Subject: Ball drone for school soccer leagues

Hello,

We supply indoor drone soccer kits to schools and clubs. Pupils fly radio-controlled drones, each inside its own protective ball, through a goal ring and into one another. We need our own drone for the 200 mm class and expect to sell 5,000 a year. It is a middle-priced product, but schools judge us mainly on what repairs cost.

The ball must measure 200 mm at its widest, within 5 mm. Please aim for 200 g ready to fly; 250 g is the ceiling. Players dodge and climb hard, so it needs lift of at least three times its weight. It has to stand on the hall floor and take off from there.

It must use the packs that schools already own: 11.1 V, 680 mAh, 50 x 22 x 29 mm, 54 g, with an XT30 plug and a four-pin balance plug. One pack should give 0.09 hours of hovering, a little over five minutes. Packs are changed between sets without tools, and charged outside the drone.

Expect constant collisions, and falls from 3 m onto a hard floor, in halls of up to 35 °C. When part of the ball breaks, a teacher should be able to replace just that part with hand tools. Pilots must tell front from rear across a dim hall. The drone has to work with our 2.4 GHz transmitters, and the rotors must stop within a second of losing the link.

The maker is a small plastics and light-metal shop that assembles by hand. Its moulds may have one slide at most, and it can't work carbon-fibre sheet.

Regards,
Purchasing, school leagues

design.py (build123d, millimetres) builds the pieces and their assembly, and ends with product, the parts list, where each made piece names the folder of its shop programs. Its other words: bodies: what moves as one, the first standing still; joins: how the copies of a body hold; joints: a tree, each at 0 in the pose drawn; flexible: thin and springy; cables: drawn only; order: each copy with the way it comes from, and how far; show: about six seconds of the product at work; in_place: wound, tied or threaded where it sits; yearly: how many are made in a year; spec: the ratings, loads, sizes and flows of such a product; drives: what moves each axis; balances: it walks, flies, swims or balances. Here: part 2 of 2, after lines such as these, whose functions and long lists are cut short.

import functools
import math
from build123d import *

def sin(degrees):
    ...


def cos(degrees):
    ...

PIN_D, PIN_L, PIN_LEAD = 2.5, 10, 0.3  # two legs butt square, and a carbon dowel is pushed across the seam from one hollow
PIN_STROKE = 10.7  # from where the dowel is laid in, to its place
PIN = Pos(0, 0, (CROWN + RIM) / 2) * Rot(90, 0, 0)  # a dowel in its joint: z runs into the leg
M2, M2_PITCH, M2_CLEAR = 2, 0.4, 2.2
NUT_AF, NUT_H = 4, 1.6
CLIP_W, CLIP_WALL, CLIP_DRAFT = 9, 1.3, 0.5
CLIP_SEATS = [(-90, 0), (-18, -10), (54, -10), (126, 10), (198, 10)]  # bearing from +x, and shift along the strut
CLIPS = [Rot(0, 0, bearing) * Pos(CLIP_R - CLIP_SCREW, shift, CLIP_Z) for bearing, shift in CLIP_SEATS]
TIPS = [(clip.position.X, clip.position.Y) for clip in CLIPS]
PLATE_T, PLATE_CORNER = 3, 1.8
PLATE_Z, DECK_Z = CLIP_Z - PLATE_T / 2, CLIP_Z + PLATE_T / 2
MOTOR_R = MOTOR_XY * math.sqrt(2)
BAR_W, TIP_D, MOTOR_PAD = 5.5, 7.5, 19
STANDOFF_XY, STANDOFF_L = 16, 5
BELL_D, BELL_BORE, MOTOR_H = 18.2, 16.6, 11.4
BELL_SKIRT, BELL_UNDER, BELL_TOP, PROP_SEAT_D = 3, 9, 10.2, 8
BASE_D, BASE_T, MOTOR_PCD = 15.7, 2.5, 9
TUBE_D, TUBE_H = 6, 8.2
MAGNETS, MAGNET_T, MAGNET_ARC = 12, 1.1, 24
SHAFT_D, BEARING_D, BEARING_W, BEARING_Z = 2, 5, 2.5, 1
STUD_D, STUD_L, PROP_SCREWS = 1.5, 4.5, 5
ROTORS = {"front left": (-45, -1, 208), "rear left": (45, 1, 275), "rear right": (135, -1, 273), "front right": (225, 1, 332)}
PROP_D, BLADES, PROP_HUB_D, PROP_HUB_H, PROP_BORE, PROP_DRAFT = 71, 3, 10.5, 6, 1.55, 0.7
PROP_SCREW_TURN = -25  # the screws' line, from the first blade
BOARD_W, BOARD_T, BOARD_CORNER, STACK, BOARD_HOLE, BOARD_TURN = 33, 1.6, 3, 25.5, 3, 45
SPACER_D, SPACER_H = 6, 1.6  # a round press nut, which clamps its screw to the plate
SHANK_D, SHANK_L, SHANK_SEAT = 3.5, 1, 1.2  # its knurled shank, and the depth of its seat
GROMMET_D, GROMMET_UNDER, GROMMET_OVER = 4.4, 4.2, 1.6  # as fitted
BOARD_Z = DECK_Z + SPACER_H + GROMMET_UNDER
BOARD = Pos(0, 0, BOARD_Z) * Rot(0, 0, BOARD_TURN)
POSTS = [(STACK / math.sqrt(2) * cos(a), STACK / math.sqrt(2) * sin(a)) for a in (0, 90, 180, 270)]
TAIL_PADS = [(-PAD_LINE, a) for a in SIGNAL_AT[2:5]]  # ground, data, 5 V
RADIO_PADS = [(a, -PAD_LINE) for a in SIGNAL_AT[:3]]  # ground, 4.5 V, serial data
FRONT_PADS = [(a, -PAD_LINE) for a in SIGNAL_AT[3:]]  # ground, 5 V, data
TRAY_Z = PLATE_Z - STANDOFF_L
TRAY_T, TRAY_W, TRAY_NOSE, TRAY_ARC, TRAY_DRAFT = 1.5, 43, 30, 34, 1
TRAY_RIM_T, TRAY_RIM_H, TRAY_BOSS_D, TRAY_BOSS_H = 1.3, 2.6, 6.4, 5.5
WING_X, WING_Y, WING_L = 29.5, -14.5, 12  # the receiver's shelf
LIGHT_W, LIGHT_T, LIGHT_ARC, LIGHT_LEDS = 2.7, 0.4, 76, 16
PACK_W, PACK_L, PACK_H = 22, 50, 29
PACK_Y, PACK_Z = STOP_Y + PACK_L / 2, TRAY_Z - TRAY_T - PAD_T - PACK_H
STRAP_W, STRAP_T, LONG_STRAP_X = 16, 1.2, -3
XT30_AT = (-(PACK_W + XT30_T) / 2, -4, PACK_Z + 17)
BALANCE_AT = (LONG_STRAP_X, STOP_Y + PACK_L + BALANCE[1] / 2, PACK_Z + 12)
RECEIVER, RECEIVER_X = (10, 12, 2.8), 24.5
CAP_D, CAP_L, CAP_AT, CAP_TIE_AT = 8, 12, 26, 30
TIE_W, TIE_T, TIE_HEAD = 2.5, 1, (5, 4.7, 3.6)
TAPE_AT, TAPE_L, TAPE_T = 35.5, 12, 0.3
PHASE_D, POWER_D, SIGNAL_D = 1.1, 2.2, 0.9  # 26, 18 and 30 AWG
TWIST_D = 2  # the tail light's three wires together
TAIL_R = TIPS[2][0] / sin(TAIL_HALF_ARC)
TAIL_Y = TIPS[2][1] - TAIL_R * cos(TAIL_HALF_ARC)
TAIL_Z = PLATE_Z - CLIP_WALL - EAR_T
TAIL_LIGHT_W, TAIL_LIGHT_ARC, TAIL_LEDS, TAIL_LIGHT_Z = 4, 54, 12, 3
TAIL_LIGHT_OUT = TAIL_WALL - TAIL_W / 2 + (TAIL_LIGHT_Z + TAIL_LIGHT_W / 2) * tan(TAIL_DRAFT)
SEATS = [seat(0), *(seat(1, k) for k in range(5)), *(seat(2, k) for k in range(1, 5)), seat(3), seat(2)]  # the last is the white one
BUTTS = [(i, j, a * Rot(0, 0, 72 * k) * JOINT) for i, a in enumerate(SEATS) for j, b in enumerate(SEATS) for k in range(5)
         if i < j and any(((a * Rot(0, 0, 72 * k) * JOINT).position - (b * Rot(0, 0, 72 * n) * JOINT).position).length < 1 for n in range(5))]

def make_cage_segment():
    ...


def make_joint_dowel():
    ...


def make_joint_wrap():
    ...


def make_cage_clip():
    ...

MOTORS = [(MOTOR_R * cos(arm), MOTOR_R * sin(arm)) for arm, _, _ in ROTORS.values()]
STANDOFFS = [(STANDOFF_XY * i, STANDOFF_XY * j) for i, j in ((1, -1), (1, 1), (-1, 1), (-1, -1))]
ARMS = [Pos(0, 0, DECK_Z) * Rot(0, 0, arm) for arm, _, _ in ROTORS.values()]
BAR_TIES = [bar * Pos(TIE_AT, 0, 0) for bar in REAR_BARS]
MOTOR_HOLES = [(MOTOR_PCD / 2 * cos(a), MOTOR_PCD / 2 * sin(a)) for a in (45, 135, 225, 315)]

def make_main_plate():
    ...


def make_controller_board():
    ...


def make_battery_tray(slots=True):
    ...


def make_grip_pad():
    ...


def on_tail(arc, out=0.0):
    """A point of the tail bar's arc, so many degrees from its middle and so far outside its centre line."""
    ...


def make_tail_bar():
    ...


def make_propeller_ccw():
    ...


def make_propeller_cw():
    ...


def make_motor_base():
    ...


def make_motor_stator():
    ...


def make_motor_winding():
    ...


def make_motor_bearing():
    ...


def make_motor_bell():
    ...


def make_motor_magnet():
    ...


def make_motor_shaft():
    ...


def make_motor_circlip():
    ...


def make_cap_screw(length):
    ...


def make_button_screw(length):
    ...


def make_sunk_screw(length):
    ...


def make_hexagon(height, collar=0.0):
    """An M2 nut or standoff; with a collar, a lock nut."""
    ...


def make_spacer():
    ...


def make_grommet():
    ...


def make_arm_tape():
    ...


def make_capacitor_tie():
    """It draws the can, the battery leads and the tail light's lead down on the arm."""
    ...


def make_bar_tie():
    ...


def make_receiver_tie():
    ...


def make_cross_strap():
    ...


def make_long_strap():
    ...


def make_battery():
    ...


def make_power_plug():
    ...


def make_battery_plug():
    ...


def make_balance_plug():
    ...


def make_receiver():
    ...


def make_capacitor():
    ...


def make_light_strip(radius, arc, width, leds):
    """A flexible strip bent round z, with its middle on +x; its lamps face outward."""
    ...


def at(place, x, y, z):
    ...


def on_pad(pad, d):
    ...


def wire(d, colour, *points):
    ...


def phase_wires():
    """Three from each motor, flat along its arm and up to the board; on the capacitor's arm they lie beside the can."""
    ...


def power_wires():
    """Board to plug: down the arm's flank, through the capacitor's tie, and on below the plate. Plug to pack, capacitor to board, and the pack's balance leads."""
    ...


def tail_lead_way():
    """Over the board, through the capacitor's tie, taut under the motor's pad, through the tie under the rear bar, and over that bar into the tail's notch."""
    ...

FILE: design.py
def signal_wires():
    """The twisted lead to the tail light, the leads to the receiver and the front light, and the aerial."""
    way = tail_lead_way()
    steps = round(way.length / 2.6)
    for k, (pad, colour) in enumerate(zip(TAIL_PADS, ("black", "yellow", "red"))):
        points = []
        for n in range(steps + 1):
            along = way % (n / steps)
            points.append(way @ (n / steps) + along.cross(Vector(0, 0, 1)).normalized().rotate(Axis((0, 0, 0), along), 120 * k + 72 * n) * (TWIST_D - SIGNAL_D) / 2)
        yield wire(SIGNAL_D, colour, on_pad(pad, SIGNAL_D), *points, (*on_tail(-TAIL_LIGHT_ARC / 2, TAIL_LIGHT_OUT + LIGHT_T + SIGNAL_D / 2), TAIL_Z + TAIL_LIGHT_Z + 1.1 * (k - 1)))
    x = RECEIVER_X - RECEIVER[0] / 2
    for n, (pad, colour) in enumerate(zip([*RADIO_PADS, *FRONT_PADS], ("black", "red", "yellow", "black", "red", "white"))):
        light, row = divmod(n, 3)
        lane, out = -6.6 - 1.1 * row, 19.4 + 1.1 * light
        down = [at(ARMS[0], 18 + light * 0.6, (pad[0] + lane) / 2, 7.6 + light * 0.9), at(ARMS[0], out + 0.4, lane, 3.6), at(ARMS[0], out, lane, -1.5)]
        ends = [(13 + 1.4 * row, -22.4 - 0.3 * row, 76), (16.2 + 1.3 * row, -24.9 + 0.7 * row, TRAY_Z + TRAY_RIM_H + 0.5)] if light else [(12.5, -19.6 - row, 74.6), (x, -18.9 - row / 2, TRAY_Z + 0.7 + 0.7 * row)]
        yield wire(SIGNAL_D, colour, on_pad(pad, SIGNAL_D), *down, *ends)
    root = at(BAR_TIES[0], 0, -BAR_W / 2 - TIE_HEAD[2] / 2, -PLATE_T - TIE_HEAD[0] / 2 - 0.6)
    yield wire(SIGNAL_D, "black", (RECEIVER_X + 3.5, WING_Y + WING_L / 2, TRAY_Z + 1.4), (29, 4, 74), (34, 22, 74), (41, 40, 73.6), (46, 47, 73.8), root)
    yield wire(1.3, "red", root, root + Vector(4, -5.5, 0), root + Vector(15, -20, 0))


if __name__ == "__main__":
    segment, dowel, wrap, clip = make_cage_segment(), make_joint_dowel(), make_joint_wrap(), make_cage_clip()
    ccw, cw = make_propeller_ccw(), make_propeller_cw()
    base, stator, winding, bearing = make_motor_base(), make_motor_stator(), make_motor_winding(), make_motor_bearing()
    bell, magnet, shaft, circlip = make_motor_bell(), make_motor_magnet(), make_motor_shaft(), make_motor_circlip()
    standoff_screw, stack_screw = make_sunk_screw(5), make_cap_screw(16)
    tray_screw, motor_screw, prop_screw, clip_screw, tail_screw = (make_button_screw(length) for length in (4, 5, 8, 9, 10))
    lock_nut, spacer, standoff = make_hexagon(NUT_H, 0.6), make_spacer(), make_hexagon(STANDOFF_L)
    grommet, tape, bar_tie = make_grommet(), make_arm_tape(), make_bar_tie()

    flip = Rot(180, 0, 0)
    motors = [arm * Pos(MOTOR_R, 0, 0) for arm in ARMS]
    props = [Pos(x, y, DECK_Z + MOTOR_H) * Rot(0, 0, blade) for (x, y), (_, _, blade) in zip(MOTORS, ROTORS.values())]
    bells = [prop * Rot(0, 0, hand * PROP_SCREW_TURN) * Pos(0, 0, -MOTOR_H) for prop, (_, hand, _) in zip(props, ROTORS.values())]

    assembly = Compound(children=[
        *[place * segment for place in SEATS[:-1]],  # Cage segment
        SEATS[-1] * segment,  # Tail segment-1
        *[butt * PIN * dowel for _, _, butt in BUTTS],  # Joint dowel
        *[butt * wrap for _, _, butt in BUTTS],  # Joint wrap
        *[place * clip for place in CLIPS],  # Cage clip
        *[place * Pos(0, 0, PLATE_T / 2 + CLIP_WALL) * lock_nut for place in CLIPS],  # Clip nut
        *[Pos(*TIPS[k], PLATE_Z - CLIP_WALL) * flip * clip_screw for k in (0, 1, 4)],  # Clip screw
        *[Pos(*TIPS[k], TAIL_Z) * flip * tail_screw for k in (2, 3)],  # Tail screw
        Pos(0, 0, PLATE_Z) * make_main_plate(),  # Main plate-1
        Pos(0, 0, TAIL_Z) * make_tail_bar(),  # Tail bar-1
        Pos(0, TAIL_Y, TAIL_Z + TAIL_LIGHT_Z) * Rot(0, 0, 90) * make_light_strip(TAIL_R + TAIL_LIGHT_OUT, TAIL_LIGHT_ARC, TAIL_LIGHT_W, TAIL_LEDS),  # Tail light-1
        *[place * base for place in motors],  # Motor base
        *[place * stator for place in motors],  # Motor stator
        *[place * winding for place in motors],  # Motor winding
        *[place * Pos(0, 0, z) * bearing for place in motors for z in (BEARING_Z, TUBE_H - BEARING_W)],  # Motor bearing
        *[place * bell for place in bells],  # Motor bell
        *[place * Rot(0, 0, 360 * k / MAGNETS) * magnet for place in bells for k in range(MAGNETS)],  # Motor magnet
        *[place * shaft for place in bells],  # Motor shaft
        *[place * circlip for place in bells],  # Motor circlip
        *[Pos(x + dx, y + dy, PLATE_Z) * flip * motor_screw for x, y in MOTORS for dx, dy in MOTOR_HOLES],  # Motor screw
        *[place * cw for place in props[0::2]],  # Propeller CW
        *[place * ccw for place in props[1::2]],  # Propeller CCW
        *[place * Pos(side * PROP_SCREWS / 2, 0, MOTOR_H + PROP_HUB_H) * prop_screw for place in bells for side in (1, -1)],  # Propeller screw
        BOARD * make_controller_board(),  # Controller board-1
        *[Pos(x, y, PLATE_Z) * flip * stack_screw for x, y in POSTS],  # Stack screw
        *[Pos(x, y, DECK_Z) * spacer for x, y in POSTS],  # Stack spacer
        *[Pos(x, y, BOARD_Z) * grommet for x, y in POSTS],  # Grommet
        *[Pos(x, y, BOARD_Z + BOARD_T + GROMMET_OVER) * lock_nut for x, y in POSTS],  # Stack nut
        *[Pos(x, y, TRAY_Z) * standoff for x, y in STANDOFFS],  # Standoff
        *[Pos(x, y, DECK_Z) * standoff_screw for x, y in STANDOFFS],  # Standoff screw
        *[Pos(x, y, TRAY_Z - TRAY_T) * flip * tray_screw for x, y in STANDOFFS],  # Tray screw
        Pos(0, 0, TRAY_Z) * make_battery_tray(),  # Battery tray-1
        Pos(0, TRAY_ARC - TRAY_NOSE, TRAY_Z + TRAY_RIM_H - LIGHT_W / 2) * Rot(0, 0, -90) * make_light_strip(TRAY_ARC, LIGHT_ARC, LIGHT_W, LIGHT_LEDS),  # Front light-1
        Pos(0, 0, PACK_Z + PACK_H) * make_grip_pad(),  # Grip pad-1
        Pos(0, PACK_Y, PACK_Z) * make_battery(),  # Battery-1
        Pos(XT30_AT) * make_power_plug(),  # Power plug-1
        Pos(XT30_AT) * make_battery_plug(),  # Battery plug-1
        Pos(BALANCE_AT) * make_balance_plug(),  # Balance plug-1
        Pos(LONG_STRAP_X, 0, 0) * make_long_strap(),  # Long strap-1
        Pos(0, 0, 0) * make_cross_strap(),  # Cross strap-1
        Pos(RECEIVER_X, WING_Y, TRAY_Z) * make_receiver(),  # Receiver-1
        Pos(RECEIVER_X, WING_Y, TRAY_Z) * make_receiver_tie(),  # Receiver tie-1
        ARMS[2] * Pos(CAP_AT, 0, CAP_D / 2) * Rot(0, 90, 0) * make_capacitor(),  # Capacitor-1
        ARMS[2] * Pos(CAP_TIE_AT, 0, 0) * make_capacitor_tie(),  # Capacitor tie-1
        BAR_TIES[0] * bar_tie,  # Aerial tie-1
        BAR_TIES[1] * Pos(0, 0, -PLATE_T) * flip * bar_tie,  # Lead tie-1
        *[ARMS[k] * Pos(TAPE_AT, 0, 0) * tape for k in (0, 1, 3)],  # Arm tape
    ])


def copies(name, *numbers):
    return [f"{name}-{n}" for n in numbers]


def every(name, count):
    return copies(name, *range(1, count + 1))


def thread(male, start, end, x=0, y=0):
    return {"male": male, "d": M2, "pitch": M2_PITCH, "from": [x, y, start], "to": [x, y, end]}


def button_screw(length, locking=""):
    return {"bought": f"button head socket screw M2x{length}{locking}", "material": "stainless steel 304", "finish": "steel", "grams": round(0.07 + 0.02 * length, 2), "threads": [thread(True, 0, -length)]}


def strap(length):
    return {"bought": f"hook-and-loop strap {STRAP_W} x {length}", "material": "fabric", "finish": "black fabric", "grams": 0.008 * length, "flexible": True}


def propeller(hand):
    return {"bought": f"three-blade propeller 2.8 x 2.4 inch, {hand}, T mount 1.5 mm", "material": "PC", "finish": "#f8f6f4 plastic", "grams": 1.5}


def motor_part(material, finish, grams, **more):
    return {"bought": "brushless outrunner motor 1404, 4600 KV, 11.1 V 12 A, shaft 1.5", "material": material, "finish": finish, "grams": grams, **more}


def turning_parts(k):
    """The copies of motor k (from 1) that turn."""
    return [f"Motor bell-{k}", f"Motor shaft-{k}", f"Motor circlip-{k}", *copies("Motor magnet", *range(MAGNETS * (k - 1) + 1, MAGNETS * k + 1))]


def standing_parts(k):
    return [f"Motor base-{k}", f"Motor stator-{k}", f"Motor winding-{k}", *copies("Motor bearing", 2 * k - 1, 2 * k)]


def put(names, way, travel):
    return {"put": names, "from": list(way), "travel": travel}


def joints_of(k):
    """The joints that segment k closes: each one's number, the segment that is already there, and the way from it along its leg."""
    return [(n, i, Plane(butt).y_dir) for n, (i, j, butt) in enumerate(BUTTS, 1) if j == k]


def join_on(k):
    """Segment k is set on the legs that wait for it. At each seam a dowel is laid in its leg's hollow and squeezed across, with the other jaw in the far hollow as its stop."""
    axis = Plane(SEATS[k]).z_dir
    return [put([SEGMENTS[k]], axis, 40), *({"put": [f"Joint dowel-{n}"], "path": [list(way * PIN_STROKE), list(axis * -PIN_L)]} for n, _, way in joints_of(k))]


def wrap_joints(segments):
    return {"put": [f"Joint wrap-{n}" for k in segments for n, _, _ in joints_of(k)], "in_place": "wound"}


SEGMENTS = [*every("Cage segment", 11), "Tail segment-1"]
LOWER, UPPER = range(1, 6), range(6, 12)
PROPELLERS = ["Propeller CW-1", "Propeller CCW-1", "Propeller CW-2", "Propeller CCW-2"]
CLIP_SEGMENTS = [min(LOWER, key=lambda k: (SEATS[k].position - clip.position).length) for clip in CLIPS]
ABOVE, BELOW = (0, 0, 1), (0, 0, -1)
TIE = {"bought": "cable tie 2.5 x 100, nylon, 80 N", "material": "PA66", "finish": "black plastic", "grams": 0.2, "flexible": True}

product = {
    "name": "Caged soccer drone, 200 mm class",
    "yearly": 5000,
    "pieces": {
        "Cage segment": {"folder": "cage_segment", "material": "PP", "finish": "#ee3340 plastic"},
        "Tail segment": {"folder": "cage_segment", "material": "PP", "finish": "#f4f2ec plastic"},
        "Cage clip": {"folder": "cage_clip", "material": "PA6", "finish": "#f4f2f0 plastic", "flexible": True},
        "Main plate": {"folder": "main_plate", "material": "aluminium 7075-T6", "finish": "#343436 anodised"},
        "Tail bar": {"folder": "tail_bar", "material": "PC", "finish": "#f0ece8 plastic"},  # milky, so that its lamps shine through
        "Battery tray": {"folder": "battery_tray", "material": "PA6-GF30", "finish": "black plastic"},
        "Grip pad": {"folder": "grip_pad", "material": "rubber EPDM", "finish": "black rubber"},
        "Controller board": {"folder": "controller_board", "material": "FR4", "finish": "black plastic"},
        "Joint dowel": {"bought": f"pultruded carbon fibre rod {PIN_D} x {PIN_L}, chamfered", "material": "carbon fibre", "finish": "black plastic", "grams": 0.075},
        "Joint wrap": {"bought": "clear adhesive tape 15 mm, four turns", "material": "PET", "finish": "clear", "grams": 0.08, "flexible": True},
        "Propeller CW": propeller("clockwise"), "Propeller CCW": propeller("anticlockwise"),
        "Motor base": motor_part("aluminium 7075", "black anodised", 1, threads=[thread(False, 0, BASE_T, MOTOR_PCD / 2 * cos(a), MOTOR_PCD / 2 * sin(a)) for a in (0, 90, 180, 270)]),
        "Motor stator": motor_part("silicon steel", "dark grey paint", 1.9),
        "Motor winding": motor_part("copper", "copper", 1.3),
        "Motor bearing": motor_part("bearing steel", "steel", 0.2),
        "Motor bell": motor_part("aluminium and steel", "black anodised", 2.6, threads=[thread(False, MOTOR_H, BELL_UNDER, side * PROP_SCREWS / 2) for side in (1, -1)]),
        "Motor magnet": motor_part("neodymium", "nickel", 0.12),
        "Motor shaft": motor_part("stainless steel", "steel", 0.33),
        "Motor circlip": motor_part("spring steel", "blackened steel", 0.02),
        "Motor screw": {**button_screw(5, " with locking patch"), "finish": "blackened steel"},
        "Standoff screw": {"bought": "ISO10642 M2x5 with locking patch", "finish": "blackened steel"},
        "Tray screw": {**button_screw(4, " with locking patch"), "finish": "blackened steel"},
        "Stack screw": {"bought": "ISO4762 M2x16 with locking patch", "finish": "blackened steel"},
        "Propeller screw": {**button_screw(8, " with locking patch"), "finish": "#5a524c steel"},
        "Clip screw": button_screw(9),
        "Tail screw": button_screw(10),
        "Clip nut": {"bought": "ISO10511 M2"},
        "Stack nut": {"bought": "ISO10511 M2", "finish": "blackened steel"},
        "Stack spacer": {"bought": "round press nut M2, 6 x 1.6, knurled shank 3.5 x 1", "material": "steel", "finish": "zinc steel", "grams": 0.35, "threads": [thread(False, -SHANK_L, SPACER_H)]},
        "Standoff": {"bought": "hexagon standoff M2 x 5, female-female, 4 across flats, brass", "material": "brass", "finish": "brass", "grams": 0.49,
                     "threads": [thread(False, 0, STANDOFF_L / 2), thread(False, STANDOFF_L, STANDOFF_L / 2)]},
        "Grommet": {"bought": "damping grommet M2 for a 3 mm board hole", "material": "silicone", "finish": "black rubber", "grams": 0.08},
        "Battery": {"bought": "lithium polymer pack 3S 11.1 V 680 mAh 75C, XT30 and balance leads", "material": "lithium polymer cells", "finish": "black plastic", "grams": 54},
        "Battery plug": {"bought": "XT30 plug, female, 30 A, 40 A peak", "material": "PA66", "finish": "black plastic", "grams": 0.9},
        "Power plug": {"bought": "XT30 plug, male, 30 A, 40 A peak", "material": "PA66", "finish": "black plastic", "grams": 0.9},
        "Balance plug": {"bought": "JST XH plug, 4 pins", "material": "PA66", "finish": "white plastic", "grams": 0.3},
        "Receiver": {"bought": "2.4 GHz serial radio receiver 5 V 0.25 W, sleeved", "material": "FR4", "finish": "black plastic", "grams": 0.9},
        "Capacitor": {"bought": "electrolytic capacitor 470 uF 25 V, 8 x 12, low ESR", "material": "aluminium", "finish": "black plastic", "grams": 1},
        "Front light": {"bought": "addressable LED strip 5 V 1.5 W, 2.7 mm, 16 lamps, adhesive back", "material": "polyimide", "finish": "white plastic", "grams": 0.3, "flexible": True},
        "Tail light": {"bought": "addressable LED strip 5 V 1.5 W, 4 mm, 12 lamps, adhesive back", "material": "polyimide", "finish": "white plastic", "grams": 0.6, "flexible": True},
        "Long strap": strap(250), "Cross strap": strap(200),
        "Receiver tie": TIE, "Capacitor tie": TIE, "Aerial tie": TIE, "Lead tie": TIE,
        "Arm tape": {"bought": "cloth harness tape 12 mm", "material": "fabric", "finish": "black fabric", "grams": 0.1},
    },
    "bodies": {"frame": ["Main plate-1"],
               **{f"{name} rotor": [*turning_parts(k), PROPELLERS[k - 1], *copies("Propeller screw", 2 * k - 1, 2 * k)] for k, name in enumerate(ROTORS, 1)}},
    "joins": [
        *[[f"Joint dowel-{n}", SEGMENTS[k], "press"] for n, (i, j, _) in enumerate(BUTTS, 1) for k in (i, j)],
        *[[f"Joint wrap-{n}", SEGMENTS[k], "linked"] for n, (i, j, _) in enumerate(BUTTS, 1) for k in (i, j)],  # tape, wound tight over the seam as a safeguard
        *[[name, "Main plate-1", "linked"] for name in every("Arm tape", 3)],  # wound tight on the arm
        *[[nut, clip, "press"] for nut, clip in zip(every("Clip nut", 5), every("Cage clip", 5))],
        *[[name, "Main plate-1", "press"] for name in (*every("Stack spacer", 4), "Tail bar-1")],
        *[[f"Cage clip-{n}", SEGMENTS[k], "clamp"] for n, k in enumerate(CLIP_SEGMENTS, 1)],
        *[[name, "Controller board-1", "snap"] for name in every("Grommet", 4)],  # the rubber is squeezed through its hole
        *[[name, "Main plate-1", "tie"] for name in ("Capacitor tie-1", "Aerial tie-1", "Lead tie-1")],
        ["Capacitor tie-1", "Capacitor-1", "tie"], ["Receiver tie-1", "Receiver-1", "tie"], ["Receiver tie-1", "Battery tray-1", "tie"],
        ["Front light-1", "Battery tray-1", "glue"], ["Tail light-1", "Tail bar-1", "glue"], ["Grip pad-1", "Battery tray-1", "glue"],  # adhesive backs
        *[[name, held, "tie"] for name in ("Long strap-1", "Cross strap-1") for held in ("Battery tray-1", "Battery-1")],
        ["Cross strap-1", "Power plug-1", "tie"], ["Long strap-1", "Balance plug-1", "tie"],  # tucked under the straps
        ["Battery plug-1", "Power plug-1", "press"],  # held by its sprung contacts, and pulled by hand
    ],
    "joints": [{"name": name, "type": "hinge", "on": "frame", "moves": f"{name} rotor", "at": [x, y, DECK_Z], "axis": [0, 0, 1]} for name, (x, y) in zip(ROTORS, MOTORS)],
    # 2.1 mN m an ampere: 6 A for good, 10 A at the peak. A propeller gives 0.55 N at 16,000 rpm, and 2.1 N at 32,000.
    "drives": [{"joint": name, "by": [f"Motor stator-{k}", f"Motor bell-{k}"], "rated": 0.012, "peak": 0.02, "speed": 192000, "brake": False} for k, name in enumerate(ROTORS, 1)],
    "balances": True,
    # Rails: VBAT 11.1 V from the pack by the XT30 plug and 18 AWG, 6 A in a hover and 40 A in bursts of a few seconds.
    #        5 V 2 A from the board's step-down converter (its choke saturates at 4 A; the lights and the 4.5 V rail take 0.85 A).
    #        4.5 V 0.2 A through one diode from 5 V and another from USB, so that USB reaches neither the converter, VBAT nor the lights. 3.3 V 0.5 A from its regulator.
    # The pack has no fuse or switch, as is usual on such drones: the plug isolates it, the board watches its voltage, and it is charged outside by its balance plug.
    # Motors: each has three 26 AWG wires to its own three half bridges, gate driver and processor on the board, which also brake it and sense its angle.
    # Receiver: 4.5 V, ground and serial data from its own front pads. The transmitter's arming switch, or a lost link, stops the motors through it.
    # Front light: 5 V, ground and data from its own front pads. Tail light: the same by the twisted lead.
    # Gyroscope, accelerometer and the pack's voltage divider are on the board. The USB data lines pass a TVS array right behind their socket.
    "cables": [*phase_wires(), *power_wires(), *signal_wires()],
    # The leads are soldered on the bench, before the ties and tapes go on, and each plug comes on its lead
    "order": [
        {"group": "controller", "steps": [{"put": ["Controller board-1"]}, put(every("Grommet", 4), BELOW, 10)]},
        {"group": "tray", "steps": [  # the straps are threaded while the tray is free, and hang open until the pack is in
            {"put": ["Battery tray-1"]}, put(["Grip pad-1"], BELOW, 15), put(["Front light-1"], (0, -1, 0), 15), put(["Receiver-1"], ABOVE, 10), {"put": ["Receiver tie-1"], "in_place": "tied"},
            {"put": ["Long strap-1"], "in_place": "threaded"}, {"put": ["Cross strap-1"], "in_place": "threaded"}]},
        {"group": "tail", "steps": [{"put": ["Tail bar-1"]}, put(["Tail light-1"], BELOW, 35)]},
        *[{"group": f"clip {n}", "steps": [{"put": [f"Cage clip-{n}"]}, put([f"Clip nut-{n}"], ABOVE, 10)]} for n in range(1, 6)],
        {"group": "airframe", "steps": [
            {"put": ["Main plate-1"]},
            put(every("Stack spacer", 4), ABOVE, 10), put(every("Stack screw", 4), BELOW, 20),
            *[put([*standing_parts(k), *turning_parts(k)], ABOVE, 20) for k in range(1, 5)],
            put(every("Motor screw", 16), BELOW, 10),
            put(every("Standoff", 4), BELOW, 10), put(every("Standoff screw", 4), ABOVE, 10),
            put(["@controller"], ABOVE, 20), put(every("Stack nut", 4), ABOVE, 10),
            put(["@tray"], BELOW, 20), put(every("Tray screw", 4), BELOW, 15),
            put(["@tail"], BELOW, 20), put(["Capacitor-1"], ABOVE, 15),
            {"put": ["Capacitor tie-1", "Aerial tie-1", "Lead tie-1"], "in_place": "tied"}, {"put": every("Arm tape", 3), "in_place": "wound"}]},
        {"put": [SEGMENTS[0]]}, *[step for k in LOWER for step in join_on(k)], wrap_joints(LOWER),
        put(["@airframe"], ABOVE, 60),  # the tail's post lands on the rear wrap; one gripper holds the plate until the other has pushed on the clips, which then carry it
        *[{"put": [f"@clip {n}"], "path": [[out * cos(bearing), out * sin(bearing), lift] for out, lift in ((3, 1), (22, 0))]}  # the upper tab lifts its nut over the strut
          for n, (bearing, _) in enumerate(CLIP_SEATS, 1)],
        put(every("Clip screw", 3), BELOW, 12), put(every("Tail screw", 2), BELOW, 14),
        put(PROPELLERS, ABOVE, 20), put(every("Propeller screw", 8), ABOVE, 12),
        *[step for k in UPPER for step in join_on(k)], wrap_joints(UPPER),
        {"put": ["Battery-1"], "path": [[0, 0, -7.5], [0, -120, 0]]},
        put(["Power plug-1"], (-1, 0, 0), 20), put(["Battery plug-1"], (0, 1, 0), 15), put(["Balance plug-1"], (0, 1, 0), 15),
    ],
    "show": [
        {"light": True, "seconds": 0.6},
        *[{"move": {name: hand * 360 * turns for (name, (_, hand, _)), turns in zip(ROTORS.items(), counts)}, "seconds": seconds, "steady": True}
          for counts, seconds in (((1, 1, 1, 1), 1.2), ((5, 5, 5, 5), 1.6), ((9, 7, 9, 7), 1.3), ((11, 11, 13, 9), 1.3))],
    ],
    "spec": {"grams": 200, "size": [200, 200, 187], "volts": 11.1, "watts": 65, "run_hours": 0.09,
             "loads": [{"on": "Motor base-1", "newtons": 2.2, "way": list(ABOVE), "at": [*MOTORS[0], DECK_Z]}]},  # full thrust, at one of the four like motors
}
